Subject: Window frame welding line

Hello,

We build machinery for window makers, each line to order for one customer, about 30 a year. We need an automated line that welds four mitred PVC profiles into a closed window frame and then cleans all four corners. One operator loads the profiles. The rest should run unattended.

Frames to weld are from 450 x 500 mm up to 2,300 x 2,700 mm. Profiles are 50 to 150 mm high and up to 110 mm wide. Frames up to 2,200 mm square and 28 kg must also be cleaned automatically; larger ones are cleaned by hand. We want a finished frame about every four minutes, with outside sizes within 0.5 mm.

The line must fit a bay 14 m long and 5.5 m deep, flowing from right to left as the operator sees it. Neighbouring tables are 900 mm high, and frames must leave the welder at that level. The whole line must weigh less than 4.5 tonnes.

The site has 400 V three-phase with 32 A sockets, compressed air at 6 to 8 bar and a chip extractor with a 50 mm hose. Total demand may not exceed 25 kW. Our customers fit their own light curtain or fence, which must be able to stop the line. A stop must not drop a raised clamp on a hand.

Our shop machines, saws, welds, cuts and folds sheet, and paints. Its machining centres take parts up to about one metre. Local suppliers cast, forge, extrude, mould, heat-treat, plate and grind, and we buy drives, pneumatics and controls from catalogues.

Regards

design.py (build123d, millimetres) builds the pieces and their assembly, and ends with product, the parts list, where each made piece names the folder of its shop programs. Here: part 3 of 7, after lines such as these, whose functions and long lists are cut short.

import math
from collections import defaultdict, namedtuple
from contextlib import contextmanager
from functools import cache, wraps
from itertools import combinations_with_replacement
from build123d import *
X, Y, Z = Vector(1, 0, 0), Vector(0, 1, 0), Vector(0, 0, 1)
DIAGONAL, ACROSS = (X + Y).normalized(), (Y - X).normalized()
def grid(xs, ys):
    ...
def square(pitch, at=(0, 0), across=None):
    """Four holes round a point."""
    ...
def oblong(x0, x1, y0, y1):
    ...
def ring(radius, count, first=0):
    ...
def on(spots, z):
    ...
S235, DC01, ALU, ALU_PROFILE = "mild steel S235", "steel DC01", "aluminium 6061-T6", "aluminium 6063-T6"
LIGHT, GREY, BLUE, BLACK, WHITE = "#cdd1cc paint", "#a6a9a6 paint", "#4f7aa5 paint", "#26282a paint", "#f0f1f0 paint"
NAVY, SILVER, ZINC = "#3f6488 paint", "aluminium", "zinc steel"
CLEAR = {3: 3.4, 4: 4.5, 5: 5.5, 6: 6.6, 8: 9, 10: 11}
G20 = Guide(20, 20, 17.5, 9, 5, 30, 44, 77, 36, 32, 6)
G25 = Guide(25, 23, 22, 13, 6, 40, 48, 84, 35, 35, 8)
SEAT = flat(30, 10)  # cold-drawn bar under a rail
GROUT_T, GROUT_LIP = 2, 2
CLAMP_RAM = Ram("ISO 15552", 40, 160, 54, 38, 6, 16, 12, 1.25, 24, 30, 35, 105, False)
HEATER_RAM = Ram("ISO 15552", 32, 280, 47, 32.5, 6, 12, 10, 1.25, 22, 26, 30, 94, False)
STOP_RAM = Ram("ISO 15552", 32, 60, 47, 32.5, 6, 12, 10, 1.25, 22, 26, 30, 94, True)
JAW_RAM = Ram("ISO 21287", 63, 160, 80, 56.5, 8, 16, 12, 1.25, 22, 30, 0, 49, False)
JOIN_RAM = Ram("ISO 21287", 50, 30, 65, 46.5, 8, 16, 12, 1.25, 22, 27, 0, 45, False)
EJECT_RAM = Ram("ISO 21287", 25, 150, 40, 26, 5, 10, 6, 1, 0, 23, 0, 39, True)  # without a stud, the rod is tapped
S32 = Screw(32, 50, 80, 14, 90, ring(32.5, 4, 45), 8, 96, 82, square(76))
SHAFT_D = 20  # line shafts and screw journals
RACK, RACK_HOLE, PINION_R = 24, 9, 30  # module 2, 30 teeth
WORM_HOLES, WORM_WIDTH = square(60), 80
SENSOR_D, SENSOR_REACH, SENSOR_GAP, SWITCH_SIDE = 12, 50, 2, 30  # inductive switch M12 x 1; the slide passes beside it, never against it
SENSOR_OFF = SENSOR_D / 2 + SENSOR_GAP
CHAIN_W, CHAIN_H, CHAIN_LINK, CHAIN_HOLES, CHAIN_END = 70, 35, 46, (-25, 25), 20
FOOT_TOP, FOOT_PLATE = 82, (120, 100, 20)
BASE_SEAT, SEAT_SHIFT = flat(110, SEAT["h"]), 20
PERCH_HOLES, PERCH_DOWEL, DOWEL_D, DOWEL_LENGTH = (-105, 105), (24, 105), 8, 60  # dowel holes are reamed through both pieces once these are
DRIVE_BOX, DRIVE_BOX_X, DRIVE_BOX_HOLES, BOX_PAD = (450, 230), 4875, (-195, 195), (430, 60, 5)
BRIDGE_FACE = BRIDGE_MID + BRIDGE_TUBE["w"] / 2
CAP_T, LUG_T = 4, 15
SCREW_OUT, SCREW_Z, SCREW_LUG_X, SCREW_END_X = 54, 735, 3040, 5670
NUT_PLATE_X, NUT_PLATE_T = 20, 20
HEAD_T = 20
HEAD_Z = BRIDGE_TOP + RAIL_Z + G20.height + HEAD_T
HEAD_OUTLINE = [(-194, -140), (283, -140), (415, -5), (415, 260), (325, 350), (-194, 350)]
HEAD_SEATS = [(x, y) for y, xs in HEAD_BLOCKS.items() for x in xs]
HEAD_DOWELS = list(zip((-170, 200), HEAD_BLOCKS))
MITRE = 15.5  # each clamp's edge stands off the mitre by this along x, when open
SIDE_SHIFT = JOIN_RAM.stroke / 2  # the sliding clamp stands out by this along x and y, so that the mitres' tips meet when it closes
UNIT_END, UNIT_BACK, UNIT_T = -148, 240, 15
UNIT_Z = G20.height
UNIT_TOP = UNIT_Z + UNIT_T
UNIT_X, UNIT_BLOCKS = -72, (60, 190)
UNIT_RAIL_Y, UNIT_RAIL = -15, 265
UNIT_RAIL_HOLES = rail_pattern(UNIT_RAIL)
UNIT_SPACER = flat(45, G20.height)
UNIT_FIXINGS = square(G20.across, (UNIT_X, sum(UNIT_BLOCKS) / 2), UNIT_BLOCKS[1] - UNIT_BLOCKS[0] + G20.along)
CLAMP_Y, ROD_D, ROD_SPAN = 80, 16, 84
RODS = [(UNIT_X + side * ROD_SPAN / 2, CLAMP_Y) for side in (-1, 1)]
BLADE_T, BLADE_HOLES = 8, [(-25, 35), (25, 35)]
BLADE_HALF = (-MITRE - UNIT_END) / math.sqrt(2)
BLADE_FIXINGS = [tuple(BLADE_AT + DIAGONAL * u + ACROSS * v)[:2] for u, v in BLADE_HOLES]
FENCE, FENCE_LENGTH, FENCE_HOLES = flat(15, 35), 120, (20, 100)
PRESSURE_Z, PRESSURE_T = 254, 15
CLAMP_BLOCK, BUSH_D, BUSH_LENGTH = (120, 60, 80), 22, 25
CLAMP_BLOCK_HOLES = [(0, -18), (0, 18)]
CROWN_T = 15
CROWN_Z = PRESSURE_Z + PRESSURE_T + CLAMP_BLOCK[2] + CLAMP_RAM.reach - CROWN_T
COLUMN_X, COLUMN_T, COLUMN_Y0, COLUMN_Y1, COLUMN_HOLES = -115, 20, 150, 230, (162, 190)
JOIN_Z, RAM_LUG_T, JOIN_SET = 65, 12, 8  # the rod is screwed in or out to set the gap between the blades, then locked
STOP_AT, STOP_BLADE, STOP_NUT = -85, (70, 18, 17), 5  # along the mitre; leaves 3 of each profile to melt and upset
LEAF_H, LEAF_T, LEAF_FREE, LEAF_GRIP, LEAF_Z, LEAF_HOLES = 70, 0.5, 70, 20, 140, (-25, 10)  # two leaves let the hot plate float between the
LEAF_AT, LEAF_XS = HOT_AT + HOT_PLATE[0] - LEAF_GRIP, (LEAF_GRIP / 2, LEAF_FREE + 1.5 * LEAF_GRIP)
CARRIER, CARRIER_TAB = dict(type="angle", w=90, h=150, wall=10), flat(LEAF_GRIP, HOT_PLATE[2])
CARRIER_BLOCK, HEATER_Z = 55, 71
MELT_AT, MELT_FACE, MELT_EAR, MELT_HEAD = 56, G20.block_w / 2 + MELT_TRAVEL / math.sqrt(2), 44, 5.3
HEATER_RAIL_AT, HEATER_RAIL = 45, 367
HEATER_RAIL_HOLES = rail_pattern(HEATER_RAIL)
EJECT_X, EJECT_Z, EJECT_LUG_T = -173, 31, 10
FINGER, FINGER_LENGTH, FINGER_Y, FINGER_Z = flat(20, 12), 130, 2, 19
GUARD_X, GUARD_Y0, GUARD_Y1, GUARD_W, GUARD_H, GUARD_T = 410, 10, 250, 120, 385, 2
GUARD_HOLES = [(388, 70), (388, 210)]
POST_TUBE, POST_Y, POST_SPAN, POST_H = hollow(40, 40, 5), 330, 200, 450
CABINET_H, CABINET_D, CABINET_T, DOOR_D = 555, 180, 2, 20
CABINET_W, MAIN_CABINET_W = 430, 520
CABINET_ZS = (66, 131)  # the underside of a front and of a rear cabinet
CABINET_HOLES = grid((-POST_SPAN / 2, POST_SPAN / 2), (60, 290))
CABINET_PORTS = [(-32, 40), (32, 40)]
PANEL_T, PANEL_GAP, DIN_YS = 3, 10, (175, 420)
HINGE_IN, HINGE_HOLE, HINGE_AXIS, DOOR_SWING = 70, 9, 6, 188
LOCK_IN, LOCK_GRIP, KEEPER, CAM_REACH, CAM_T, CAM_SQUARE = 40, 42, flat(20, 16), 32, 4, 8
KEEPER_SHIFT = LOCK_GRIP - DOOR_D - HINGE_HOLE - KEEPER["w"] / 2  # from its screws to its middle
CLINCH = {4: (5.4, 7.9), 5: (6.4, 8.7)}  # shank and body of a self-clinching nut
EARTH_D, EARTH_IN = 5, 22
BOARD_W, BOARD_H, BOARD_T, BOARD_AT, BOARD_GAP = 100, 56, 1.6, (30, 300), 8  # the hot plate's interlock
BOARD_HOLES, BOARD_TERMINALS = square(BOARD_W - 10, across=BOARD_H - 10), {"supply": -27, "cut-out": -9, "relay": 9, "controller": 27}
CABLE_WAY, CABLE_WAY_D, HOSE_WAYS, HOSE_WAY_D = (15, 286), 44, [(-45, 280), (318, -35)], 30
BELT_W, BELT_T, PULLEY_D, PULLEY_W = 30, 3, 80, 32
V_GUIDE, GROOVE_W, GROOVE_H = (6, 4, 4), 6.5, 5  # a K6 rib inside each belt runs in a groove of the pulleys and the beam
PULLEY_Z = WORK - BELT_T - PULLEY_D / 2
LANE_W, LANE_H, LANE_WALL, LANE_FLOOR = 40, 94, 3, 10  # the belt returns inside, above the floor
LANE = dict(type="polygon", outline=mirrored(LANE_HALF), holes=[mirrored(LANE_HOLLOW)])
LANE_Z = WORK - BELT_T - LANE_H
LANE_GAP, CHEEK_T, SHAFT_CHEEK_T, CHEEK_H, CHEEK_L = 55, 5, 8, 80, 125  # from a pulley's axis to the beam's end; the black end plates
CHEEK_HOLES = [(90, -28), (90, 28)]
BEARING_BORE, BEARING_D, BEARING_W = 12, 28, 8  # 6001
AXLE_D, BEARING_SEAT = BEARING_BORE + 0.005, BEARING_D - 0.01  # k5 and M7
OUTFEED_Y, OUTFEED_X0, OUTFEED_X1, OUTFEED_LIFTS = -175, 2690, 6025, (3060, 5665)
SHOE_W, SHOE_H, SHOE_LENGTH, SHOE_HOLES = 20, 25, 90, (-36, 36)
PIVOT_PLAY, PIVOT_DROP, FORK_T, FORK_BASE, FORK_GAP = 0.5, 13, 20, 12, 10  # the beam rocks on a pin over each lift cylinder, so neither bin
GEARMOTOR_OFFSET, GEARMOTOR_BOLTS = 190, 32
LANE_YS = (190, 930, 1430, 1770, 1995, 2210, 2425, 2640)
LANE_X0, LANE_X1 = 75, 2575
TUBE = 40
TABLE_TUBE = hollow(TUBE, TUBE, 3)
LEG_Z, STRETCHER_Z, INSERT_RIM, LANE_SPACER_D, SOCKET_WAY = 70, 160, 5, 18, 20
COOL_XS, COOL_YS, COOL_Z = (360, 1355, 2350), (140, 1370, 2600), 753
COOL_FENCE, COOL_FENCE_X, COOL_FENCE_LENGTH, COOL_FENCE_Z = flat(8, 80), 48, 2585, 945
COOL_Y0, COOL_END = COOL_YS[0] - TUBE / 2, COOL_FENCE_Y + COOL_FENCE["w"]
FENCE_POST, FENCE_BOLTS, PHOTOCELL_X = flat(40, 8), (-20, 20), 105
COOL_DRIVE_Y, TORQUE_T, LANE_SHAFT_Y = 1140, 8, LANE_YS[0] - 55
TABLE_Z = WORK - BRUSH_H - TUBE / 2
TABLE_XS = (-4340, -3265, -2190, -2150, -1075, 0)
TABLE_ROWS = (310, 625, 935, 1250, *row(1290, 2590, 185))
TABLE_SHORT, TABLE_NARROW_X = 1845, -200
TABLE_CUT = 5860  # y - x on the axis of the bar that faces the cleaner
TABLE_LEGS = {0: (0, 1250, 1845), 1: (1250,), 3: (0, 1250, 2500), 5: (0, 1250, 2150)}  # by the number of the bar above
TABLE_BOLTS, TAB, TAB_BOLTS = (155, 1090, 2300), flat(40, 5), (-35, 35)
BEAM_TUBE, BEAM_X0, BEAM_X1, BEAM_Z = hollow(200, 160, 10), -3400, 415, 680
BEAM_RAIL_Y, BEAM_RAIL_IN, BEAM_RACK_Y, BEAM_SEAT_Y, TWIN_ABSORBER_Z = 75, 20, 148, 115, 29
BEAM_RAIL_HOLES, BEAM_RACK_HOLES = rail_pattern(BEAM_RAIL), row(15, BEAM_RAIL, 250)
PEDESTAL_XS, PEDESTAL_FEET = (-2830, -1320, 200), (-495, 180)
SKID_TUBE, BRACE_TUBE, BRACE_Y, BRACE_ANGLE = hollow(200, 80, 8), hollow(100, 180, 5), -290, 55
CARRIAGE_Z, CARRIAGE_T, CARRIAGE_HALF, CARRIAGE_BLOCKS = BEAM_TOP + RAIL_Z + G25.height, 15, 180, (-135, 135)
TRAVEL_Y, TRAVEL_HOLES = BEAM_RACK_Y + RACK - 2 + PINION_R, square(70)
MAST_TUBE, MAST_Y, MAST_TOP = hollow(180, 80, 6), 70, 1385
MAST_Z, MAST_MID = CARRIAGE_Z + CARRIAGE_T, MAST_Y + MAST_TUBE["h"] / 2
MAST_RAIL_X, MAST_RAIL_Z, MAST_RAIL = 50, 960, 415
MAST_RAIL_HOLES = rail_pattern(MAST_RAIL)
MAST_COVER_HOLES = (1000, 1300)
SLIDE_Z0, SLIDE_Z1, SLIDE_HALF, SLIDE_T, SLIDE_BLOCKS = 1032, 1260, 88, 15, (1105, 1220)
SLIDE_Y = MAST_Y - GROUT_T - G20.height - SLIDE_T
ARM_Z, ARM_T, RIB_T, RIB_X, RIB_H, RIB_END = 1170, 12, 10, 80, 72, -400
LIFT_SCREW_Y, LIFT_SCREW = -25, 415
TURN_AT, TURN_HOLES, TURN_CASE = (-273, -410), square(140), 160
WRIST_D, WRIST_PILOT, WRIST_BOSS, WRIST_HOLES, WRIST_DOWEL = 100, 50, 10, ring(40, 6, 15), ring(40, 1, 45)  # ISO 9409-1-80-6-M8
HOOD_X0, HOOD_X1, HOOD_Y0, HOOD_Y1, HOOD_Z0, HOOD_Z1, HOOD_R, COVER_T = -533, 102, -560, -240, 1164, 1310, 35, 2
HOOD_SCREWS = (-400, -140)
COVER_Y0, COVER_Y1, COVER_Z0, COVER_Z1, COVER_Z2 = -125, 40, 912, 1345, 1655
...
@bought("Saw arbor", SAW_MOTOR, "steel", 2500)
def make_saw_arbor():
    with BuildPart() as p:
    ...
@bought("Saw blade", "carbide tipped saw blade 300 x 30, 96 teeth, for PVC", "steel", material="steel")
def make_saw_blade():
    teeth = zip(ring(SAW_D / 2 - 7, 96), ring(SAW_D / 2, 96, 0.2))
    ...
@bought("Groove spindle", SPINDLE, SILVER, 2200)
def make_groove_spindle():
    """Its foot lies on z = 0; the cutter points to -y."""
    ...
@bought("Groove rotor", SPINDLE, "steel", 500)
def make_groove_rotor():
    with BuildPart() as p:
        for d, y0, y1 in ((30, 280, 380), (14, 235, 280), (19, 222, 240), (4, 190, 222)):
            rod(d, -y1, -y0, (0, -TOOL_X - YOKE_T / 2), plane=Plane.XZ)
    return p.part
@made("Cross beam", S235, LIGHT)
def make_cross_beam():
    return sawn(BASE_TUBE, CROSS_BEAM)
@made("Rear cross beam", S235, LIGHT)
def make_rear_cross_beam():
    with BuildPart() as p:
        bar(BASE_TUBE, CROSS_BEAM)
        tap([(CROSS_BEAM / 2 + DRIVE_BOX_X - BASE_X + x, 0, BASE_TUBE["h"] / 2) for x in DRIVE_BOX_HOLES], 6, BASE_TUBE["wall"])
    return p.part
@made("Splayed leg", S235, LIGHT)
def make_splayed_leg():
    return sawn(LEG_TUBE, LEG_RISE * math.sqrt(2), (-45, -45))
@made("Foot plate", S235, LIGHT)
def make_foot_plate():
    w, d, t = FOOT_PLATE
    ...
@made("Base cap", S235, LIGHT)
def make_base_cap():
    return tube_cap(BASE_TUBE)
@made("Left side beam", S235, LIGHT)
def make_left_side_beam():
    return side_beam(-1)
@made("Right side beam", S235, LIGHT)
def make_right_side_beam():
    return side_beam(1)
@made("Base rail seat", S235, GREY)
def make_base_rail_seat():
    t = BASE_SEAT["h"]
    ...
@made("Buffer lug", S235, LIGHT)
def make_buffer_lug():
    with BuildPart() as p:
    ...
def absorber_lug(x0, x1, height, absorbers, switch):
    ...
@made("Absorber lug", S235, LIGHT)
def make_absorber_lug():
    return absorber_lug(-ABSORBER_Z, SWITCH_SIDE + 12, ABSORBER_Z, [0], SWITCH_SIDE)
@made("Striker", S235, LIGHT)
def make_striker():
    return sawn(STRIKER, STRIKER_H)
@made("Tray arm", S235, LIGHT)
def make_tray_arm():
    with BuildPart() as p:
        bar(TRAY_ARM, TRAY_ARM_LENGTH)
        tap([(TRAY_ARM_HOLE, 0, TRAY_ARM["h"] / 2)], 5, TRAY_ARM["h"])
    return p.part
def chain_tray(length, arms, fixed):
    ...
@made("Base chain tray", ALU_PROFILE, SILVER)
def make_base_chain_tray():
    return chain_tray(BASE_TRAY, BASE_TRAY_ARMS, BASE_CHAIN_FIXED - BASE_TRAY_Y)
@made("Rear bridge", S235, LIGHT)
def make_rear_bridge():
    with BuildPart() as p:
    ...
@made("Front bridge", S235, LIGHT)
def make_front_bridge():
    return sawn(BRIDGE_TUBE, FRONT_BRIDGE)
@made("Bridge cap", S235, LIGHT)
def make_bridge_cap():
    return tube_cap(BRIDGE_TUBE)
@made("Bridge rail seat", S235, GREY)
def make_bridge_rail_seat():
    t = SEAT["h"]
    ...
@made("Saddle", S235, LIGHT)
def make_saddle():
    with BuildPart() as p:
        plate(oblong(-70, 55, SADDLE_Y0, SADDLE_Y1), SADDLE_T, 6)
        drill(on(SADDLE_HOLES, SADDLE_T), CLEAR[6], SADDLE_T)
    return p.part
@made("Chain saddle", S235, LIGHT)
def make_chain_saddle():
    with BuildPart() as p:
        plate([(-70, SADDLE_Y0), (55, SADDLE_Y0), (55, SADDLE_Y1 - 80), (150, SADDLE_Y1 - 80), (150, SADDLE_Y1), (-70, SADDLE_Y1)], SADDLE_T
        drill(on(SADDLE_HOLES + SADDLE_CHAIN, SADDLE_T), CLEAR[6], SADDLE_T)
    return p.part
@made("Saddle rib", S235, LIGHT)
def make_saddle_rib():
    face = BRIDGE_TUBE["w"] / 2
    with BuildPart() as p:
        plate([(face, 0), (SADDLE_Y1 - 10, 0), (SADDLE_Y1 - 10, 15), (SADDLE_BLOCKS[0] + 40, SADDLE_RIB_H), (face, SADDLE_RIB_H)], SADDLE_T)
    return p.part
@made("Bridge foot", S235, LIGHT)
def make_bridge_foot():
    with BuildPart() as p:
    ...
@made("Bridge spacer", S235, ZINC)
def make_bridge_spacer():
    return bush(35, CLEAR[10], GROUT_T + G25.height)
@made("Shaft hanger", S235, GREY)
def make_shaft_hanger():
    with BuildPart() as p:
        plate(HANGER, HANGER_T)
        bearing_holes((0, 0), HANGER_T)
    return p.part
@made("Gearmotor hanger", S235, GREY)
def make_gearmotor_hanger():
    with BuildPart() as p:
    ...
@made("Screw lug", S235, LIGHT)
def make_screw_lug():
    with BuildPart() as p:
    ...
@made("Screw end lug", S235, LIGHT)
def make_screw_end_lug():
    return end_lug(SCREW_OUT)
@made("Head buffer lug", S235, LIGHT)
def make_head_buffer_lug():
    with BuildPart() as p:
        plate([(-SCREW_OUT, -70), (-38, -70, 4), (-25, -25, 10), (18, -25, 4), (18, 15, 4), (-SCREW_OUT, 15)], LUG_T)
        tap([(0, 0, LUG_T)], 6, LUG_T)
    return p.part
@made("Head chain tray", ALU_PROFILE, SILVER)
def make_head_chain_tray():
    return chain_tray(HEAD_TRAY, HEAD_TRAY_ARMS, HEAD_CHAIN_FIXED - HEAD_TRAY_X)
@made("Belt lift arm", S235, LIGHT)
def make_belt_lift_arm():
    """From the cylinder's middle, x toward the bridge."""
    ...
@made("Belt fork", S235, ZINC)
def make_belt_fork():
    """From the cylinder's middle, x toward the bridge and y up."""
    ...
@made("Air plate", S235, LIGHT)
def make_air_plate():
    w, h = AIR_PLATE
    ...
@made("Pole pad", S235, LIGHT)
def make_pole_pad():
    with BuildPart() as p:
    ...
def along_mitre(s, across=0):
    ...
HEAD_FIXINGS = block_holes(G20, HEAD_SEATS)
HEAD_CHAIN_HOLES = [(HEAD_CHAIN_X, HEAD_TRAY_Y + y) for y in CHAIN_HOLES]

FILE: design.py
@made("Head plate", S235, GREY)
def make_head_plate():
    t = HEAD_T
    with BuildPart() as p:
        plate(HEAD_OUTLINE, t, 8)
        window(oblong(270, 360, 20, 190), t, 20)
        drill(on(HEAD_FIXINGS, t), CLEAR[5], t)
        drill(on(HEAD_SEATS, t), CLEAR[8], t)
        drill(on(HEAD_CHAIN_HOLES, t), CLEAR[6], t)
        drill([(*CABLE_WAY, t)], CABLE_WAY_D, t)
        drill(on(HOSE_WAYS, t), HOSE_WAY_D, t)
        drill(on(HEAD_DOWELS, t), DOWEL_D, t, ream=True)
        drill([(*along_mitre(STOP_AT), t)], STOP_RAM.boss + 0.5, t)
        drill(on([along_mitre(*hole) for hole in square(STOP_RAM.ties, (STOP_AT, 0))], t), CLEAR[6], t)
        rails = [(UNIT_RAIL_Y + SIDE_SHIFT + s, UNIT_X + SIDE_SHIFT) for s in UNIT_RAIL_HOLES] + [along_mitre(HEATER_RAIL_AT + s) for s in HEATER_RAIL_HOLES]
        tap(on(rails + UNIT_FIXINGS + GUARD_HOLES, t), 5, t)
    return p.part


@made("Head spacer", S235, ZINC)
def make_head_spacer():
    return bush(28, CLEAR[8], GROUT_T + G20.height)


NUT_AT = (BRIDGE_FACE + SCREW_OUT, SCREW_Z - HEAD_Z + HEAD_T)


@made("Head nut plate", S235, GREY)
def make_head_nut_plate():
    edge = SWITCH_SIDE - SENSOR_OFF
    with BuildPart() as p:
        plate([(-42, -42, 10), (42, -42, 10), (42, 36, 10), (edge, 48, 4), (edge, -NUT_AT[1]), (-42, -NUT_AT[1])], NUT_PLATE_T)
        nut_holes((0, 0), NUT_PLATE_T, S32)
    return p.part


@made("Joining lug", S235, GREY)
def make_joining_lug():
    return ram_lug(JOIN_RAM, JOIN_Z, RAM_LUG_T, COLUMN_X - UNIT_END)


@made("Heater lug", S235, GREY)
def make_heater_lug():
    return ram_lug(HEATER_RAM, HEATER_Z, RAM_LUG_T)


@made("Ejector lug", S235, GREY)
def make_ejector_lug():
    return ram_lug(EJECT_RAM, EJECT_Z, EJECT_LUG_T, 20)


@made("Ejector finger", ALU, SILVER)
def make_ejector_finger():
    with BuildPart() as p:
        bar(FINGER, FINGER_LENGTH)
        drill([(EJECT_Z - FINGER_Z, 0, FINGER["h"] / 2)], CLEAR[EJECT_RAM.thread], FINGER["h"], sink=13.5)
    return p.part


UNIT_HOLES = block_holes(G20, [(UNIT_X, y) for y in UNIT_BLOCKS], True)
UNIT_SPACER_Y = UNIT_BLOCKS[0] - 30


@made("Unit spacer", ALU, SILVER)
def make_unit_spacer():
    with BuildPart() as p:
        bar(UNIT_SPACER, UNIT_BLOCKS[1] + 30 - UNIT_SPACER_Y)
        drill([(y - UNIT_SPACER_Y, UNIT_X - x, UNIT_Z / 2) for x, y in UNIT_FIXINGS], CLEAR[5], UNIT_Z)
    return p.part


def mitred(back):
    """The outline of a clamp's plate: its edge follows the mitre."""
    return [(UNIT_END, UNIT_END + MITRE + 4), (-MITRE - 4, 0), (-MITRE, 14), (-MITRE, back), (UNIT_END, back)]


def bearing_plate(ear=()):
    t, (*front, back, corner) = UNIT_T, mitred(UNIT_BACK)
    plate([*front, *ear, back, corner], t, 3)
    drill(on(UNIT_HOLES, t), CLEAR[5], t)
    drill(on(RODS + [(COLUMN_X, y) for y in COLUMN_HOLES], t), CLEAR[8], t)
    tap(on(BLADE_FIXINGS + [(UNIT_END + s, FENCE["w"] / 2 + 1) for s in FENCE_HOLES], t), 6, t)


@made("Bearing plate", S235, "nickel")
def make_bearing_plate():
    with BuildPart() as p:
        bearing_plate()
    return p.part


@made("Sliding bearing plate", S235, "nickel")
def make_sliding_bearing_plate():
    """An ear on its edge carries the melt stop."""
    tip, run = MELT_AT + 12, MITRE * math.sqrt(2)
    with BuildPart() as p:
        bearing_plate([along_mitre(MELT_EAR - run, MELT_EAR), along_mitre(tip, MELT_EAR), along_mitre(tip, tip + run)])
        tap([(*along_mitre(MELT_AT, MELT_EAR), UNIT_T / 2)], 8, 20, ACROSS, True)
    return p.part


@made("Pressure plate", S235, "nickel")
def make_pressure_plate():
    t = PRESSURE_T
    with BuildPart() as p:
        plate(mitred(CLAMP_Y + CLAMP_BLOCK[1] / 2), t, 3)
        drill(on(RODS, t), ROD_D + 2, t)
        drill([(UNIT_X + x, CLAMP_Y + y, t) for x, y in CLAMP_BLOCK_HOLES], CLEAR[8], t)
        tap(on(BLADE_FIXINGS, t), 6, t)
    return p.part


BLADE_TIP, BLADE_BEVEL, BLADE_LAND = 12, 45, 1
BLADE_OUTLINE = [(BLADE_TIP - BLADE_HALF, 0), (BLADE_HALF - BLADE_TIP, 0), (BLADE_HALF - BLADE_TIP, BLADE_TIP), (0, BLADE_HALF, 5), (BLADE_TIP - BLADE_HALF, BLADE_TIP)]


@made("Bead blade", "tool steel O1", "steel")
def make_bead_blade():
    """The profile lies on its top; the bevel beneath leaves the edge that limits the bead."""
    rise = BLADE_T - BLADE_LAND
    with BuildPart() as p:
        plate(BLADE_OUTLINE, BLADE_T)
        extrude(outline([(0, 0), (rise / math.tan(math.radians(BLADE_BEVEL)), 0), (0, rise)], 0, Plane.YZ), amount=BLADE_HALF, dir=X, both=True, mode=Mode.SUBTRACT)
        drill(on(BLADE_HOLES, BLADE_T), CLEAR[6], BLADE_T, sink=13.5)
    return p.part


@made("Profile fence", ALU, SILVER)
def make_profile_fence():
    with BuildPart() as p:
        bar(FENCE, FENCE_LENGTH)
        drill([(s, 1, FENCE["h"] / 2) for s in FENCE_HOLES], CLEAR[6], FENCE["h"])
    return p.part


GUIDE_ROD, GUIDE_ROD_BAR = CROWN_Z - UNIT_TOP, dict(type="round", d=ROD_D)


@made("Guide rod", "hardened shaft steel", "chrome")
def make_guide_rod():
    with BuildPart() as p:
        bar(GUIDE_ROD_BAR, GUIDE_ROD)
        tap([(0, 0, 0)], 8, 18, X, True)
        tap([(GUIDE_ROD, 0, 0)], 8, 18, -X, True)
    return p.part


@made("Clamp column", S235, GREY)
def make_clamp_column():
    h, t, nose = GUIDE_ROD, COLUMN_T, CLAMP_Y + CLAMP_BLOCK[1] / 2 + 6
    with BuildPart() as p:
        plate([(COLUMN_Y0, 0), (COLUMN_Y1, 0), (COLUMN_Y1, h), (nose, h), (nose, h - 12), (COLUMN_Y0, h - 55)], t)
        tap([(y, 0, t / 2) for y in COLUMN_HOLES], 8, 18, Y, True)
        tap([(y, h, t / 2) for y in COLUMN_HOLES], 8, 18, -Y, True)
        tap([(COLUMN_Y1, JOIN_Z - UNIT_TOP, t / 2)], JOIN_RAM.thread, JOIN_RAM.stud - 2, -X, True, JOIN_RAM.pitch)
    return p.part

PIECES["Black clamp column"], MAKERS["Black clamp column"] = dict(PIECES["Clamp column"], finish=BLACK), make_clamp_column


@made("Clamp crown", S235, LIGHT)
def make_clamp_crown():
    t = CROWN_T
    with BuildPart() as p:
        plate([(-132, 48), (-14, 48), (-14, 112), (-98, COLUMN_Y1), (-132, COLUMN_Y1)], t, 6)
        drill(on(RODS + [(COLUMN_X, y) for y in COLUMN_HOLES], t), CLEAR[8], t)
        ram_holes(CLAMP_RAM, (UNIT_X, CLAMP_Y), t)
    return p.part


CLAMP_BLOCK_CORNER = 12


@made("Clamp block", ALU, "#b4b7b4 anodised aluminium")
def make_clamp_block():
    w, d, h = CLAMP_BLOCK
    with BuildPart() as p:
        block(-w / 2, w / 2, -d / 2, d / 2, 0, h)
        chamfer(p.edges().filter_by(Axis.Z), CLAMP_BLOCK_CORNER)
        drill([(side * ROD_SPAN / 2, 0, h) for side in (-1, 1)], BUSH_D, h, ream=True)
        chamfer(p.edges().filter_by(GeomType.CIRCLE), EDGE)
        tap([(0, 0, h)], CLAMP_RAM.thread, CLAMP_RAM.stud + 2, -Z, True, CLAMP_RAM.pitch)
        tap(on(CLAMP_BLOCK_HOLES, 0), 8, 18, Z, True)
    return p.part


@made("Mitre stop", S235, "nickel")
def make_mitre_stop():
    length, h, t = STOP_BLADE
    with BuildPart() as p:
        plate(oblong(-length / 2, length / 2, 0, h), t)
        tap([(0, 0, t / 2)], STOP_RAM.thread, h, Y, pitch=STOP_RAM.pitch)
    return p.part


CARRIER_HOLES = square(G20.across, (G20.block_w / 2, CARRIER_BLOCK), G20.along)


@made("Heater carrier", S235, ZINC)
def make_heater_carrier():
    t, middle = CARRIER["wall"], G20.block_w / 2
    with BuildPart() as p:
        bar(CARRIER, G20.block_w)
        drill(on(CARRIER_HOLES, t), CLEAR[5], t)
        tap([(middle, 0, HEATER_Z - UNIT_Z)], HEATER_RAM.thread, t, Y, pitch=HEATER_RAM.pitch)
    return p.part


@made("Carrier tab", S235, ZINC)
def make_carrier_tab():
    t = CARRIER_TAB["h"]
    with BuildPart() as p:
        bar(CARRIER_TAB, LEAF_H)
        tap([(LEAF_H / 2 + side * z, 0, t / 2) for side, z in grid((-1, 1), LEAF_HOLES)], 5, t)
    return p.part


@made("Float leaf", "stainless spring steel 301", "stainless steel", flexible=True)
def make_float_leaf():
    """Turned over, it takes the other two of the four threads at each end."""
    with BuildPart() as p:
        plate(oblong(2, LEAF_FREE + 2 * LEAF_GRIP - 2, -LEAF_H / 2, LEAF_H / 2), LEAF_T, 3)
        drill(on(grid(LEAF_XS, LEAF_HOLES), LEAF_T), CLEAR[5], LEAF_T)
    return p.part


def heater_guard():
    """The side lies on z = 0; the front and the foot are folded up."""
    t, deep, h = GUARD_T, GUARD_Y1 - GUARD_Y0, GUARD_H
    with BuildPart() as p:
        plate([(-deep, 2 * t), (-2 * t, 2 * t), (-2 * t, h), (50 - deep, h + 45, 12), (50 - deep, 230, 60), (-deep, 160, 60)], t)
        tall, wide = h - 2 * t, GUARD_W - 2 * t
        flange(((-2 * t, 2 * t, t), (-2 * t, h, t), Z), t, [(0, 0), (tall, 0), (tall, wide - 15, 60), (220, wide - 15, 80), (160, wide, 80), (0, wide)])
        flange(((10 - deep, 2 * t, t), (-35, 2 * t, t), Z), t, 32)
        drill([(GUARD_Y0 - y, t, GUARD_X - x) for x, y in GUARD_HOLES], CLEAR[5], t, -Y)
    return p.part


@made("Heater guard", DC01, NAVY)
def make_heater_guard():
    return heater_guard()


@made("Mirrored heater guard", DC01, NAVY)
def make_mirrored_heater_guard():
    part = mirror(heater_guard(), Plane.XZ)
    HOLES[:] = [hole._replace(at=Vector(hole.at.X, -hole.at.Y, hole.at.Z), way=-hole.way) for hole in HOLES]
    return part


@made("Cabinet post", S235, GREY)
def make_cabinet_post():
    heights = sorted({z + y for z in CABINET_ZS for _, y in CABINET_HOLES})
    with BuildPart() as p:
        bar(POST_TUBE, POST_H)
        tap([(z, 0, POST_TUBE["h"] / 2) for z in heights], 5, POST_TUBE["wall"])
    return p.part


POST_BAR = POST_SPAN + 120


@made("Post bar", S235, GREY)
def make_post_bar():
    return sawn(POST_TUBE, POST_BAR)


# ================================================================ cabinets; the back lies on z = 0, y is up
def hinge_ys(h):
    return HINGE_IN, h - HINGE_IN


def keeper_ys(h):
    """A cabinet that is higher than a head's takes the same keeper, in the middle."""
    span = min(h, CABINET_H) - 2 * HINGE_IN
    return (h - span) / 2, (h + span) / 2


def cabinet_shell(w, h, depth=CABINET_D):
    """The door can be hung on either side; the keeper takes the holes of the other."""
    tray(w, h, depth, CABINET_T)
    for side, ys in ((-1, hinge_ys(h)), (1, keeper_ys(h))):
        drill([(side * w / 2, y, depth - HINGE_HOLE) for y in ys], CLINCH[4][0], CABINET_T, -X * side)


def cabinet_door(w, h):
    tray(w, h, DOOR_D, CABINET_T)
    drill([(-w / 2, y, DOOR_D - HINGE_HOLE) for y in hinge_ys(h)], CLINCH[4][0], CABINET_T, X)
    drill([(w / 2 - LOCK_IN, h / 2, CABINET_T)], BUTTON_D, CABINET_T)


def earthed_door(w, h):
    cabinet_door(w, h)
    drill([(EARTH_IN - w / 2, h / 2, CABINET_T)], EARTH_D, CABINET_T)


def post_holes():
    drill(on(CABINET_HOLES, CABINET_T), CLEAR[5], CABINET_T)
    drill(on(CABINET_PORTS, CABINET_T), GLAND_D, CABINET_T)
    drill([(0, CABINET_H - EARTH_IN, CABINET_T)], EARTH_D, CABINET_T)


KEEPERS, KEEPER_END = {}, 12


def keeper(name, h):
    KEEPERS[h] = name

    @made(name, S235, ZINC)
    def make_keeper():
        span = h - 2 * HINGE_IN
        with BuildPart() as p:
            bar(KEEPER, span + 2 * KEEPER_END)
            tap([(KEEPER_END + s, -KEEPER_SHIFT, KEEPER["h"] / 2) for s in (0, span)], 4, KEEPER["h"])
        return p.part
    return make_keeper


make_cabinet_keeper = keeper("Cabinet keeper", CABINET_H)
make_drive_box_keeper = keeper("Drive box keeper", DRIVE_BOX[1])
make_console_keeper = keeper("Console keeper", CONSOLE_H)


@made("Lock cam", S235, ZINC)
def make_lock_cam():
    half = CAM_SQUARE / 2 + 0.1
    with BuildPart() as p:
        plate([(-CAM_REACH, -9, 8), (10, -9, 5), (10, 9, 5), (-CAM_REACH, 9, 8)], CAM_T)
        window(oblong(-half, half, -half, half), CAM_T, 0.5)
    return p.part


@made("Head cabinet", DC01, GREY)
def make_head_cabinet():
    with BuildPart() as p:
        cabinet_shell(CABINET_W, CABINET_H)
        post_holes()
    return p.part


MAIN_SWITCH_AT, LAMP_AT = (-MAIN_CABINET_W / 2, 200, 90), (100 - MAIN_CABINET_W / 2, CABINET_H, 70)
ANTENNA_AT, FLOOR_PORTS = (LAMP_AT[0] - 60, *LAMP_AT[1:]), [(x, 0, 110) for x in (60, 130, 200, -10)]


@made("Main cabinet", DC01, GREY)
def make_main_cabinet():
    with BuildPart() as p:
        cabinet_shell(MAIN_CABINET_W, CABINET_H)
        post_holes()
        drill([MAIN_SWITCH_AT], BUTTON_D, CABINET_T, X)
        drill([LAMP_AT], BUTTON_D, CABINET_T, -Y)
        drill([ANTENNA_AT], SENSOR_D + 0.5, CABINET_T, -Y)
        drill(FLOOR_PORTS, GLAND_D, CABINET_T, Y)
    return p.part


@made("Cabinet door", DC01, BLUE)
def make_cabinet_door():
    with BuildPart() as p:
        earthed_door(CABINET_W, CABINET_H)
    return p.part


@made("Main cabinet door", DC01, BLUE)
def make_main_cabinet_door():
    with BuildPart() as p:
        earthed_door(MAIN_CABINET_W, CABINET_H)
    return p.part


DIN_FIXINGS = grid(DIN_HOLES, DIN_YS)


@made("Mounting panel", "galvanised steel DX51D", ZINC)
def make_mounting_panel():
    with BuildPart() as p:
        plate([(-190, 45), (-70, 45), (-70, 85), (70, 85), (70, 45), (190, 45), (190, 520), (-190, 520)], PANEL_T, 5)
        drill(on(CABINET_HOLES, PANEL_T), CLEAR[5], PANEL_T)
        drill(on(DIN_FIXINGS, PANEL_T), CLINCH[5][0], PANEL_T)
        tap([(BOARD_AT[0] + x, BOARD_AT[1] + y, PANEL_T) for x, y in BOARD_HOLES], 3, PANEL_T)
    return p.part


@made("Interlock board", "FR4", "#1d6b3a plastic")
def make_interlock_board():
    with BuildPart() as p:
        plate(oblong(-BOARD_W / 2, BOARD_W / 2, -BOARD_H / 2, BOARD_H / 2), BOARD_T)
        drill(on(BOARD_HOLES, BOARD_T), 3.2, BOARD_T)
    return p.part


@made("Panel spacer", ALU, SILVER)
def make_panel_spacer():
    return bush(15, CLEAR[5], PANEL_GAP)


DRIVE_BOX_PORTS, DRIVE_BOX_FOOT, DRIVE_BOX_EARTH = [(192, 45), (192, 185)], 150, (-150, 16)
DRIVE_BOX_FAN = (-DRIVE_BOX[0] / 2, DRIVE_BOX[1] / 2, 82)


@made("Drive box", DC01, GREY)
def make_drive_box():
    w, h = DRIVE_BOX
    with BuildPart() as p:
        cabinet_shell(w, h)
        drill([(x, h / 2, CABINET_T) for x in DIN_HOLES], CLEAR[5], CABINET_T)
        drill(on(DRIVE_BOX_PORTS, CABINET_T), GLAND_D, CABINET_T)
        drill([(*DRIVE_BOX_EARTH, CABINET_T)], EARTH_D, CABINET_T)
        filter_window(FILTER, DRIVE_BOX_FAN[1:], Plane.YZ.offset(-w / 2))
        drill([(x, CABINET_T, DRIVE_BOX_FOOT) for x in DRIVE_BOX_HOLES], CLEAR[6], CABINET_T, -Y)
    return p.part


@made("Drive box pad", S235, LIGHT)
def make_drive_box_pad():
    w, d, t = BOX_PAD
    with BuildPart() as p:
        plate(oblong(-w / 2, w / 2, -d / 2, d / 2), t, 5)
        drill([(x, 0, t) for x in DRIVE_BOX_HOLES], CLEAR[6], t)
    return p.part


@made("Drive box door", DC01, LIGHT)
def make_drive_box_door():
    w, h = DRIVE_BOX
    with BuildPart() as p:
        earthed_door(w, h)
        for x, y in grid((-110, 0, 110), (75, 115, 155)):
            window(oblong(x - 45, x + 45, y - 4, y + 4), CABINET_T, 3.5)
    return p.part


# ================================================================ belts
def lane_beam(length, feet):
    with BuildPart() as p:
        bar(LANE, length)
        for side in (-1, 1):
            drill([(end + way * (x - LANE_GAP), side * LANE_W / 2, PULLEY_Z - LANE_Z + z) for end, way in ((0, 1), (length, -1)) for x, z in CHEEK_HOLES], CLEAR[5], LANE_WALL, -Y * side)
        tap([(x, 0, 0) for x in feet], 6, LANE_FLOOR, Z)
    return p.part


@made("Outfeed beam", ALU_PROFILE, "#dfe2de paint")
def make_outfeed_beam():
    return lane_beam(OUTFEED_X1 - OUTFEED_X0 - 2 * LANE_GAP, [x + s - OUTFEED_X0 - LANE_GAP for x in OUTFEED_LIFTS for s in SHOE_HOLES])


@made("Cooling beam", ALU_PROFILE, "#eef0ec anodised aluminium")
def make_cooling_beam():
    return lane_beam(LANE_X1 - LANE_X0 - 2 * LANE_GAP, [x - LANE_X0 - LANE_GAP for x in COOL_XS])


@made("Belt shoe", ALU, SILVER)
def make_belt_shoe():
    """From its pin, y up."""
    with BuildPart() as p:
        plate(oblong(-SHOE_LENGTH / 2, SHOE_LENGTH / 2, PIVOT_DROP - SHOE_H, PIVOT_DROP), SHOE_W, 2)
        drill([(s, PIVOT_DROP, SHOE_W / 2) for s in SHOE_HOLES], CLEAR[6], SHOE_H, -Y)
        drill([(0, 0, SHOE_W)], DOWEL_D + PIVOT_PLAY, SHOE_W)
    return p.part


def cheek(nose, t=CHEEK_T):
    """An end plate, from the pulley's axis toward the beam. Turned over, its plain hole meets the other plate's thread."""
    half = CHEEK_H / 2
    plate(nose + [(CHEEK_L, -half, 4), (CHEEK_L, half, 4)], t)
    drill([(*CHEEK_HOLES[0], t)], CLEAR[5], t)
    tap([(*CHEEK_HOLES[1], t)], 5, t)


def tension_slot():
    window(oblong(-9, 9, -CLEAR[6] / 2, CLEAR[6] / 2), CHEEK_T, 3)


ROUND_NOSE = [(-44, CHEEK_H / 2, 36), (-44, -CHEEK_H / 2, 36)]


@made("Idler cheek", S235, BLACK)
def make_idler_cheek():
    with BuildPart() as p:
        cheek([(35, CHEEK_H / 2), (-18, 14, 6), (-18, -14, 6), (35, -CHEEK_H / 2)])
        tension_slot()
    return p.part


@made("Guard cheek", S235, BLACK)
def make_guard_cheek():
    with BuildPart() as p:
        cheek(ROUND_NOSE)
        tension_slot()
    return p.part


@made("Motor cheek", S235, BLACK)
def make_motor_cheek():
    with BuildPart() as p:
        cheek([(-44, CHEEK_H / 2, 20), (-44, -CHEEK_H / 2, 20)])
        drill([(0, 0, CHEEK_T)], SHAFT_D + 4, CHEEK_T)
        drill(on(ring(GEARMOTOR_BOLTS, 8), CHEEK_T), CLEAR[6], CHEEK_T)
    return p.part


@made("Shaft cheek", S235, BLACK)
def make_shaft_cheek():
    with BuildPart() as p:
        cheek([(-46, CHEEK_H / 2, 25), (-46, -CHEEK_H / 2, 25)], SHAFT_CHEEK_T)
        bearing_holes((0, 0), SHAFT_CHEEK_T)
    return p.part


IDLER_BORE, AXLE_COLLAR, EDGE, PULLEY_SCREW = 24, 15, 0.5, 7


def belt_groove():
    revolve(outline(oblong(PULLEY_D / 2 - GROOVE_H, PULLEY_D, (PULLEY_W - GROOVE_W) / 2, (PULLEY_W + GROOVE_W) / 2), 0, Plane.XZ), Axis.Z, mode=Mode.SUBTRACT)

@made("Idler pulley", ALU, SILVER)
def make_idler_pulley():
    with BuildPart() as p:
        rod(PULLEY_D, 0, PULLEY_W)
        rod(IDLER_BORE, 0, PULLEY_W, mode=Mode.SUBTRACT)
        for z in (0, PULLEY_W - BEARING_W):
            rod(BEARING_SEAT, z, z + BEARING_W, mode=Mode.SUBTRACT)
        chamfer(p.edges().group_by(Axis.Z)[0] + p.edges().group_by(Axis.Z)[-1], EDGE)
        belt_groove()
    return p.part


AXLE_SEAT = (LANE_W - PULLEY_W) / 2 + BEARING_W


@made("Idler axle", "free-cutting steel 11SMnPb30", "blackened steel")
def make_idler_axle():
    with BuildPart() as p:
        rod(AXLE_D, 0, LANE_W)
        chamfer(p.edges().filter_by(GeomType.CIRCLE), EDGE)
        rod(AXLE_COLLAR, AXLE_SEAT, LANE_W - AXLE_SEAT)
        tap([(0, 0, LANE_W)], 6, 12, -Z, True)
        tap([(0, 0, 0)], 6, 12, Z, True)
    return p.part


@made("Drive pulley", ALU, SILVER)
def make_drive_pulley():
    with BuildPart() as p:
        rod(PULLEY_D, 0, PULLEY_W)
        rod(SHAFT_D, 0, PULLEY_W, mode=Mode.SUBTRACT)
        chamfer(p.edges().filter_by(GeomType.CIRCLE), EDGE)
        belt_groove()
        keyed_bore(0, PULLEY_W, PULLEY_D, PULLEY_SCREW)
    return p.part


# ================================================================ cooling table
LANE_SPACER_Z = COOL_Z - TUBE / 2 + TABLE_TUBE["wall"]


def bolt_way(spots, wide, d, way=-Z):
    """A bolt clamps only the far wall of a tube; the near one lets a spacer or a socket in."""
    wall = TABLE_TUBE["wall"]
    drill(spots, wide, wall, way)
    drill([Vector(spot) + way * TUBE for spot in spots], CLEAR[d], wall, -way)


@made("Stand leg", S235, LIGHT)
def make_stand_leg():
    return sawn(TABLE_TUBE, COOL_Z - TUBE / 2 - LEG_Z)


@made("Stand rail", S235, LIGHT)
def make_stand_rail():
    with BuildPart() as p:
        bar(TABLE_TUBE, COOL_END - COOL_Y0)
        bolt_way([(y - COOL_Y0, 0, TUBE / 2) for y in LANE_YS], LANE_SPACER_D + 0.5, 6)
    return p.part


def tie(name, length):
    @made(name, S235, LIGHT)
    def make_tie():
        return sawn(TABLE_TUBE, length)
    return make_tie


make_stand_tie = tie("Stand tie", COOL_XS[1] - COOL_XS[0] - TUBE)
make_stand_stretcher = tie("Stand stretcher", COOL_XS[-1] - COOL_XS[0] - TUBE)
make_stand_side_stretcher = tie("Stand side stretcher", COOL_YS[1] - COOL_YS[0] - TUBE)


@made("Lane spacer", ALU, SILVER)
def make_lane_spacer():
    return bush(LANE_SPACER_D, CLEAR[6], LANE_Z - LANE_SPACER_Z)


FENCE_POST_Z = COOL_Z - TUBE / 2


@made("Fence post", S235, LIGHT)
def make_fence_post():
    t = FENCE_POST["h"]
    with BuildPart() as p:
        bar(FENCE_POST, COOL_FENCE_Z + COOL_FENCE["h"] / 2 - FENCE_POST_Z)
        drill([(COOL_FENCE_Z + z - FENCE_POST_Z, 0, t / 2) for z in FENCE_BOLTS], CLEAR[6], t)
    return p.part


@made("Cooling fence", S235, GREY)
def make_cooling_fence():
    """The end that faces the welder is bevelled, to lead a frame in."""
    t = COOL_FENCE["w"]
    with BuildPart() as p:
        bar(COOL_FENCE, COOL_FENCE_LENGTH, (0, 60))
        tap([(x - COOL_FENCE_X, t / 2, z) for x, z in grid(COOL_XS, FENCE_BOLTS)], 6, t, -Y)
        tap([(PHOTOCELL_X - COOL_FENCE_X, t / 2, FENCE_BOLTS[0])], SENSOR_D, t, -Y, pitch=1)
    return p.part


@made("Torque plate", S235, LIGHT)
def make_torque_plate():
    """From the shaft: x down, y toward the stand."""
    reach, low = LANE_X1 - COOL_XS[-1] - TUBE / 2, PULLEY_Z - FENCE_POST_Z
    with BuildPart() as p:
        plate([(-40, -45, 8), (45, -45, 8), (low, reach - 40), (low, reach), (low - TUBE, reach), (-40, 45)], TORQUE_T)
        drill([(0, 0, TORQUE_T)], 36, TORQUE_T)
        drill(on(WORM_HOLES, TORQUE_T), CLEAR[6], TORQUE_T)
    return p.part


# ================================================================ brush table
TABLE_SPAN, TABLE_END = TABLE_XS[1] - TABLE_XS[0] - TUBE, TABLE_ROWS[-1] + TUBE / 2
TABLE_FRONT = TABLE_XS[2] - TABLE_XS[0] + TUBE
TABLE_SLANT_YS = (TABLE_SHORT + TUBE / 2, TABLE_CUT + TABLE_XS[1] - TUBE / 2)
SLANT_ROWS = [y for y in TABLE_ROWS if TABLE_SLANT_YS[0] < y < TABLE_SLANT_YS[1]]
NARROW_Y0, NARROW_Y1 = TABLE_ROWS[4] + TUBE / 2, TABLE_ROWS[-1] - TUBE / 2
TABLE_LEG = TABLE_Z - TUBE / 2 - LEG_Z
make_table_leg = tie("Table leg", TABLE_LEG)
make_table_front = tie("Table front", TABLE_FRONT)
make_table_bar = tie("Table bar", TABLE_END - TUBE / 2)
make_short_table_bar = tie("Short table bar", TABLE_SHORT)
make_narrow_table_bar = tie("Narrow table bar", NARROW_Y1 - NARROW_Y0)
make_table_slat = tie("Table slat", TABLE_SPAN)
make_short_table_slat = tie("Short table slat", TABLE_SPAN + TABLE_NARROW_X)
make_left_table_stretcher = tie("Left table stretcher", TABLE_XS[3] - TABLE_XS[0] - TUBE - TAB["h"])
make_right_table_stretcher = tie("Right table stretcher", TABLE_XS[5] - TABLE_XS[3] - TUBE)
make_front_side_stretcher = tie("Front side stretcher", TABLE_LEGS[0][1] - TUBE)
make_left_rear_stretcher = tie("Left rear stretcher", TABLE_LEGS[0][2] - TABLE_LEGS[0][1] - TUBE)
make_right_rear_stretcher = tie("Right rear stretcher", TABLE_LEGS[5][2] - TABLE_LEGS[5][1] - TUBE)


@made("Bolted table bar", S235, LIGHT)
def make_bolted_table_bar():
    with BuildPart() as p:
        bar(TABLE_TUBE, TABLE_END - TUBE / 2)
        bolt_way([(y - TUBE / 2, TUBE / 2, 0) for y in TABLE_BOLTS], SOCKET_WAY, 8, -Y)
    return p.part


@made("Bolted table leg", S235, LIGHT)
def make_bolted_table_leg():
    with BuildPart() as p:
        bar(TABLE_TUBE, TABLE_LEG)
        bolt_way([(STRETCHER_Z + z - LEG_Z, 0, TUBE / 2) for z in TAB_BOLTS], SOCKET_WAY, 8)
    return p.part


TAB_LENGTH = 100


@made("Stretcher tab", S235, LIGHT)
def make_stretcher_tab():
    with BuildPart() as p:
        bar(TAB, TAB_LENGTH)
        drill([(TAB_LENGTH / 2 + z, 0, TAB["h"] / 2) for z in TAB_BOLTS], CLEAR[8], TAB["h"])
    return p.part


SLANT_BAR = (TABLE_SLANT_YS[1] - TABLE_SLANT_YS[0]) * math.sqrt(2)


@made("Slant table bar", S235, LIGHT)
def make_slant_table_bar():
    return sawn(TABLE_TUBE, SLANT_BAR, (-45, 45))


def slant_slat(name, y):
    """A slat from the slant bar to the next bar on its right."""
    length = TABLE_SLANT_YS[1] - y - TUBE / math.sqrt(2)

    @made(name, S235, LIGHT)
    def make_slat():
        return sawn(TABLE_TUBE, length, (45, 0))
    return make_slat, (name, y, length)


(make_long_mitred_slat, make_middle_mitred_slat, make_short_mitred_slat), MITRED_SLATS = zip(*(slant_slat(f"{size} mitred slat", y) for size, y in zip(("Long", "Middle", "Short"), SLANT_ROWS)))

# ================================================================ turner
BEAM_LENGTH, SKID_TOP = BEAM_X1 - BEAM_X0, FOOT_TOP + SKID_TUBE["h"]
SKID_YS = (PEDESTAL_FEET[0] - FOOT_PLATE[1] / 2, PEDESTAL_FEET[1] + FOOT_PLATE[1] / 2)


@made("Turner beam", S235, LIGHT)
def make_turner_beam():
    return sawn(BEAM_TUBE, BEAM_LENGTH)


@made("Beam cap", S235, LIGHT)
def make_beam_cap():
    return tube_cap(BEAM_TUBE)


@made("Pedestal", S235, GREY)
def make_pedestal():
    return sawn(BEAM_TUBE, BEAM_Z - SKID_TOP)


@made("Pedestal brace", S235, GREY)
def make_pedestal_brace():
    return sawn(BRACE_TUBE, (-BEAM_TUBE["h"] / 2 - BRACE_Y) / math.cos(math.radians(BRACE_ANGLE)), (BRACE_ANGLE - 90, BRACE_ANGLE))


@made("Skid", S235, GREY)
def make_skid():
    return sawn(SKID_TUBE, SKID_YS[1] - SKID_YS[0])


@made("Skid cap", S235, GREY)
def make_skid_cap():
    return tube_cap(SKID_TUBE)


@made("Turner rail seat", S235, GREY)
def make_turner_rail_seat():
    t = SEAT["h"]
    with BuildPart() as p:
        bar(SEAT, BEAM_LENGTH)
        tap([(BEAM_RAIL_IN + s, 0, t / 2) for s in BEAM_RAIL_HOLES], G25.screw, t)
    return p.part


@made("Turner rack seat", S235, GREY)
def make_turner_rack_seat():
    t = BASE_SEAT["h"]
    with BuildPart() as p:
        bar(BASE_SEAT, BEAM_LENGTH)
        tap([(BEAM_RAIL_IN + s, BEAM_RAIL_Y - BEAM_SEAT_Y, t / 2) for s in BEAM_RAIL_HOLES], G25.screw, t)
        tap([(BEAM_RAIL_IN + s, BEAM_RACK_Y + RACK_HOLE - BEAM_SEAT_Y, t / 2) for s in BEAM_RACK_HOLES], 6, t)
    return p.part


@made("Twin absorber lug", S235, LIGHT)
def make_twin_absorber_lug():
    half = SWITCH_SIDE + 18
    return absorber_lug(-half, half, TWIN_ABSORBER_Z, (-SWITCH_SIDE, SWITCH_SIDE), 0)


@made("Turner chain tray", ALU_PROFILE, SILVER)
def make_turner_chain_tray():
    return chain_tray(TURNER_TRAY, TURNER_TRAY_ARMS, TURNER_CHAIN_FIXED - TURNER_TRAY_X)


CARRIAGE_HOLES = block_holes(G25, grid(CARRIAGE_BLOCKS, (-BEAM_RAIL_Y, BEAM_RAIL_Y)))
LIFT_BUFFER = (0, SLIDE_Y + SLIDE_T / 2)


@made("Carriage plate", S235, GREY)
def make_carriage_plate():
    t = CARRIAGE_T
    with BuildPart() as p:
        plate(oblong(-CARRIAGE_HALF, CARRIAGE_HALF, -105, 300), t, 10)
        drill(on(CARRIAGE_HOLES + [(TURNER_CHAIN_X, TURNER_TRAY_Y + y) for y in CHAIN_HOLES], t), CLEAR[6], t)
        drill([(0, TRAVEL_Y, t)], 36, t)
        tap(on([(x, TRAVEL_Y + y) for x, y in TRAVEL_HOLES] + [LIFT_BUFFER], t), 6, t)
    return p.part


def rail_holes(stock, half, z0, holes):
    """Threads for two upright rails in the front wall of a tube."""
    tap([(z0 + s, side * half, stock["h"] / 2) for side in (-1, 1) for s in holes], G20.screw, stock["wall"])


@made("Mast", S235, "#4a4c4c paint")
def make_mast():
    with BuildPart() as p:
        bar(MAST_TUBE, MAST_TOP - MAST_Z)
        rail_holes(MAST_TUBE, MAST_RAIL_X, MAST_RAIL_Z - MAST_Z, MAST_RAIL_HOLES)
        for side in (-1, 1):
            tap([(z - MAST_Z, side * MAST_TUBE["w"] / 2, 0) for z in MAST_COVER_HOLES], 5, MAST_TUBE["wall"], -Y * side)
    return p.part


MAST_SWITCH = (-20, SLIDE_Y + SLIDE_T + SENSOR_OFF)


@made("Mast head", S235, GREY)
def make_mast_head():
    with BuildPart() as p:
        plate(oblong(-SLIDE_HALF, SLIDE_HALF, LIFT_SCREW_Y - 50, MAST_Y + MAST_TUBE["h"]), LUG_T, 10)
        mount_holes((0, LIFT_SCREW_Y), LUG_T)
        tap([(*LIFT_BUFFER, LUG_T)], 6, LUG_T)
        tap([(*MAST_SWITCH, LUG_T)], SENSOR_D, LUG_T, pitch=1)
    return p.part


SLIDE_HOLES = block_holes(G20, grid((-MAST_RAIL_X, MAST_RAIL_X), SLIDE_BLOCKS), True)


@made("Lift slide", S235, LIGHT)
def make_lift_slide():
    with BuildPart() as p:
        plate(oblong(-SLIDE_HALF, SLIDE_HALF, SLIDE_Z0, SLIDE_Z1), SLIDE_T, 5)
        drill(on(SLIDE_HOLES, SLIDE_T), CLEAR[5], SLIDE_T)
    return p.part


ARM_YS, ARM_END = (HOOD_Y0 + COVER_T, HOOD_Y1 - COVER_T), HOOD_SCREWS[0] - 25


@made("Turner arm", S235, LIGHT)
def make_turner_arm():
    t, (front, back) = ARM_T, ARM_YS
    with BuildPart() as p:
        plate([(SLIDE_HALF, SLIDE_Y), (-SLIDE_HALF, SLIDE_Y), (-SLIDE_HALF, back, 10), (ARM_END, back, 10), (ARM_END, front, 10), (-100, front, 10), (SLIDE_HALF, RIB_END - 15, 10)], t)
        window(oblong(-50, 50, -350, -110), t, 30)
        nut_holes((0, LIFT_SCREW_Y), t)
        drill([(*TURN_AT, t)], WRIST_D + 4, t)
        tap([(TURN_AT[0] + x, TURN_AT[1] + y, t) for x, y in TURN_HOLES], 8, t)
        for y, way in zip(ARM_YS, (Y, -Y)):
            tap([(x, y, t / 2) for x in HOOD_SCREWS], 5, 10, way, True)
    return p.part


@made("Arm rib", S235, LIGHT)
def make_arm_rib():
    with BuildPart() as p:
        plate([(SLIDE_Y, 0), (SLIDE_Y, RIB_H), (SLIDE_Y - 60, RIB_H), (RIB_END, 15), (RIB_END, 0)], RIB_T)
    return p.part


HOOD_LENGTH, HOOD_BEND = HOOD_X1 - HOOD_X0 - 2 * COVER_T, HOOD_R + COVER_T


@made("Arm hood", DC01, NAVY)
def make_arm_hood():
    """The top lies under z = 0; the back wall leaves room for the arm."""
    t, half, drop = COVER_T, (HOOD_Y1 - HOOD_Y0) / 2, HOOD_Z1 - HOOD_Z0 - HOOD_BEND
    flat_half, notch = half - HOOD_BEND, HOOD_X1 - t + SLIDE_HALF + 12
    with BuildPart() as p:
        block(0, HOOD_LENGTH, -flat_half, flat_half, -t, 0)
        flange(((0, -flat_half, 0), (HOOD_LENGTH, -flat_half, 0), Z), t, drop, -90, HOOD_R)
        flange(((HOOD_LENGTH, flat_half, 0), (0, flat_half, 0), Z), t, [(0, 0), (HOOD_LENGTH, 0), (HOOD_LENGTH, drop), (notch, drop), (notch, 25), (0, 25)], -90, HOOD_R)
        for side in (-1, 1):
            drill([(x - HOOD_X0 - t, side * half, ARM_Z + ARM_T / 2 - HOOD_Z1) for x in HOOD_SCREWS], CLEAR[5], t, -Y * side)
    return p.part


@made("Hood end", DC01, NAVY)
def make_hood_end():
    with BuildPart() as p:
        plate([(HOOD_Y0, HOOD_Z0), (HOOD_Y1, HOOD_Z0), (HOOD_Y1, HOOD_Z1, HOOD_BEND), (HOOD_Y0, HOOD_Z1, HOOD_BEND)], COVER_T)
    return p.part


def cover_corners():
    """Where the straight stretches of the mast cover's back would meet, with the radius of each bend."""
    at, slope, corners = Vector(COVER_Y0 + 2 * COVER_T, COVER_Z2), 0, []
    for run, r, angle in COVER_BACK:
        tangent = (r + COVER_T) * math.tan(math.radians(angle / 2))
        at += X.rotate(Axis.Z, -slope) * (run + tangent)
        corners.append((at.X, at.Y, r + COVER_T))
        slope += angle
        at += X.rotate(Axis.Z, -slope) * tangent
    return corners, at


@made("Mast cover side", DC01, NAVY)
def make_mast_cover_side():
    """The notch takes the energy chain's end."""
    (corners, end), half, top = cover_corners(), CHAIN_W / 2 + 3, MAST_Z + CHAIN_H + 3
    notch = [(TURNER_TRAY_Y + half, COVER_Z0), (TURNER_TRAY_Y + half, top, 3), (TURNER_TRAY_Y - half, top, 3), (TURNER_TRAY_Y - half, COVER_Z0)]
    with BuildPart() as p:
        plate([(COVER_Y1, COVER_Z0), (COVER_Y1, COVER_Z1, 10), (COVER_Y0, COVER_Z1), (COVER_Y0, COVER_Z2, 2 * COVER_T), *corners, (end.X, COVER_Z0), *notch], COVER_T)
        drill([(MAST_MID, z, COVER_T) for z in MAST_COVER_HOLES], CLEAR[5], COVER_T)
    return p.part


@made("Mast cover", DC01, NAVY)
def make_mast_cover():
    """The top lies under z = 0, from the front bend on; the back is rolled."""
    t, half, top = COVER_T, MAST_TUBE["w"] / 2, COVER_BACK[0][0]
    runs = (COVER_BACK[1][0], cover_corners()[1].Y - COVER_Z0)
    with BuildPart() as p:
        block(-half, half, 0, top, -t, 0)
        flange(((-half, 0, 0), (half, 0, 0), Z), t, COVER_Z2 - COVER_Z1 - 2 * t, -90)
        edge = (half, top, 0), (-half, top, 0), Z
        for (_, r, angle), run in zip(COVER_BACK, runs):
            edge = flange(edge, t, run, -angle, r)
    return p.part


JAW_FIXINGS = [tuple(ACROSS * (JAW_FACE + JAW_LUG_T / 2) + DIAGONAL * s)[:2] for s in JAW_LUG_HOLES]


@made("Gripper plate", ALU, SILVER)
def make_gripper_plate():
    """An arrow about the diagonal, with a pin at each end of its two edges."""
    t, edge, inner = GRIP_T, GRIP_REACH + PIN_D + 5, GRIP_REACH - 15
    half = [(-176, 208, 0), (-122, edge), (175, edge), (175, inner), (-60, inner), (-60, 140), (105, -25)]
    with BuildPart() as p:
        plate(half + [(-y, -x, *r) for x, y, *r in half[::-1]], t, 12)
        drill([(0, 0, t)], WRIST_PILOT + 0.1, t)
        drill(on(WRIST_DOWEL, t), DOWEL_D, t, ream=True)
        drill(on(WRIST_HOLES, 0), CLEAR[8], t, Z, 18)
        drill(on(GRIP_PINS + JAW_FIXINGS, t), CLEAR[8], t)
        tap([ACROSS * (JAW_RAIL_AT + s) for s in JAW_RAIL_HOLES], G20.screw, t, Z)
    return p.part


@made("Gripper pin", ALU, SILVER)
def make_gripper_pin():
    with BuildPart() as p:
        revolve(outline([(0, 0), (PIN_TIP / 2, 0), (PIN_D / 2, PIN_TAPER), (PIN_D / 2, PIN_LENGTH), (0, PIN_LENGTH)], 0, Plane.XZ), Axis.Z)
        tap([(0, 0, PIN_LENGTH)], 8, 18, -Z, True)
    return p.part


@made("Jaw lug", ALU, SILVER)
def make_jaw_lug():
    t, half, h = JAW_LUG_T, JAW_LUG_HOLES[1] + 9, JAW_DROP + JAW_RAM.side / 2
    with BuildPart() as p:
        plate([(-half, 0), (half, 0), (half, h, 8), (-half, h, 8)], t)
        ram_holes(JAW_RAM, (0, JAW_DROP), t)
        tap([(x, 0, t / 2) for x in JAW_LUG_HOLES], 8, 18, Y, True)
    return p.part


JAW_TAIL = JAW_FACE + JAW_RAM.reach
JAW_SLIDE_HOLES = block_holes(G20, [(JAW_BLOCK - JAW_TAIL, 0)])


@made("Jaw slide", S235, ZINC)
def make_jaw_slide():
    h = JAW_SLIDE["h"]
    with BuildPart() as p:
        bar(JAW_SLIDE, JAW_AT - JAW_TAIL)
        drill(on(JAW_SLIDE_HOLES, h / 2), CLEAR[5], h)
        tap([(0, 0, 0)], JAW_RAM.thread, JAW_RAM.stud + 2, X, True, JAW_RAM.pitch)
    return p.part


@made("Jaw post", S235, ZINC)
def make_jaw_post():
    """Its face lies on x = 0; y is down from the slide."""
    tip = PIN_LENGTH - G20.height - JAW_SLIDE["h"]
    with BuildPart() as p:
        plate([(0, 0), (0, tip), (-25, tip), (-45, 0)], JAW_POST_T)
        tap([(0, tip - s, JAW_POST_T / 2) for s in JAW_SCREWS], 6, 17, -X, True)
    return p.part


@made("Gripper jaw", "acetal (POM)", "#c8322a plastic")
def make_gripper_jaw():
    with BuildPart() as p:
        bar(JAW, JAW_LENGTH)
        drill([(s, 0, JAW["h"] / 2) for s in JAW_SCREWS], CLEAR[6], JAW["h"])
    return p.part


# ================================================================ cleaner: housing
SILL_X = INNER_X - SILL_TUBE["w"] / 2
BEARER_X = STUD_X - TUBE


@made("Side sill", S235, GREY)
def make_side_sill():
    return sawn(SILL_TUBE, INNER_D)


@made("Cross sill", S235, GREY)
def make_cross_sill():
    return sawn(SILL_TUBE, 2 * SILL_X - SILL_TUBE["w"])


@made("Housing post", S235, GREY)
def make_housing_post():
    wall = POST_TUBE["wall"]
    with BuildPart() as p:
        bar(POST_TUBE, STUD_TOP - SILL_TOP)
        tap([(z - SILL_TOP, 0, TUBE / 2) for z in SKIN_HOLES], 5, wall)
        tap([(z - SILL_TOP, TUBE / 2, 0) for z in SKIN_HOLES], 5, wall, -Y)
    return p.part


def top_rail(length, holes):
    with BuildPart() as p:
        bar(POST_TUBE, length)
        tap([(x, 0, TUBE / 2) for x in holes], 5, POST_TUBE["wall"])
    return p.part
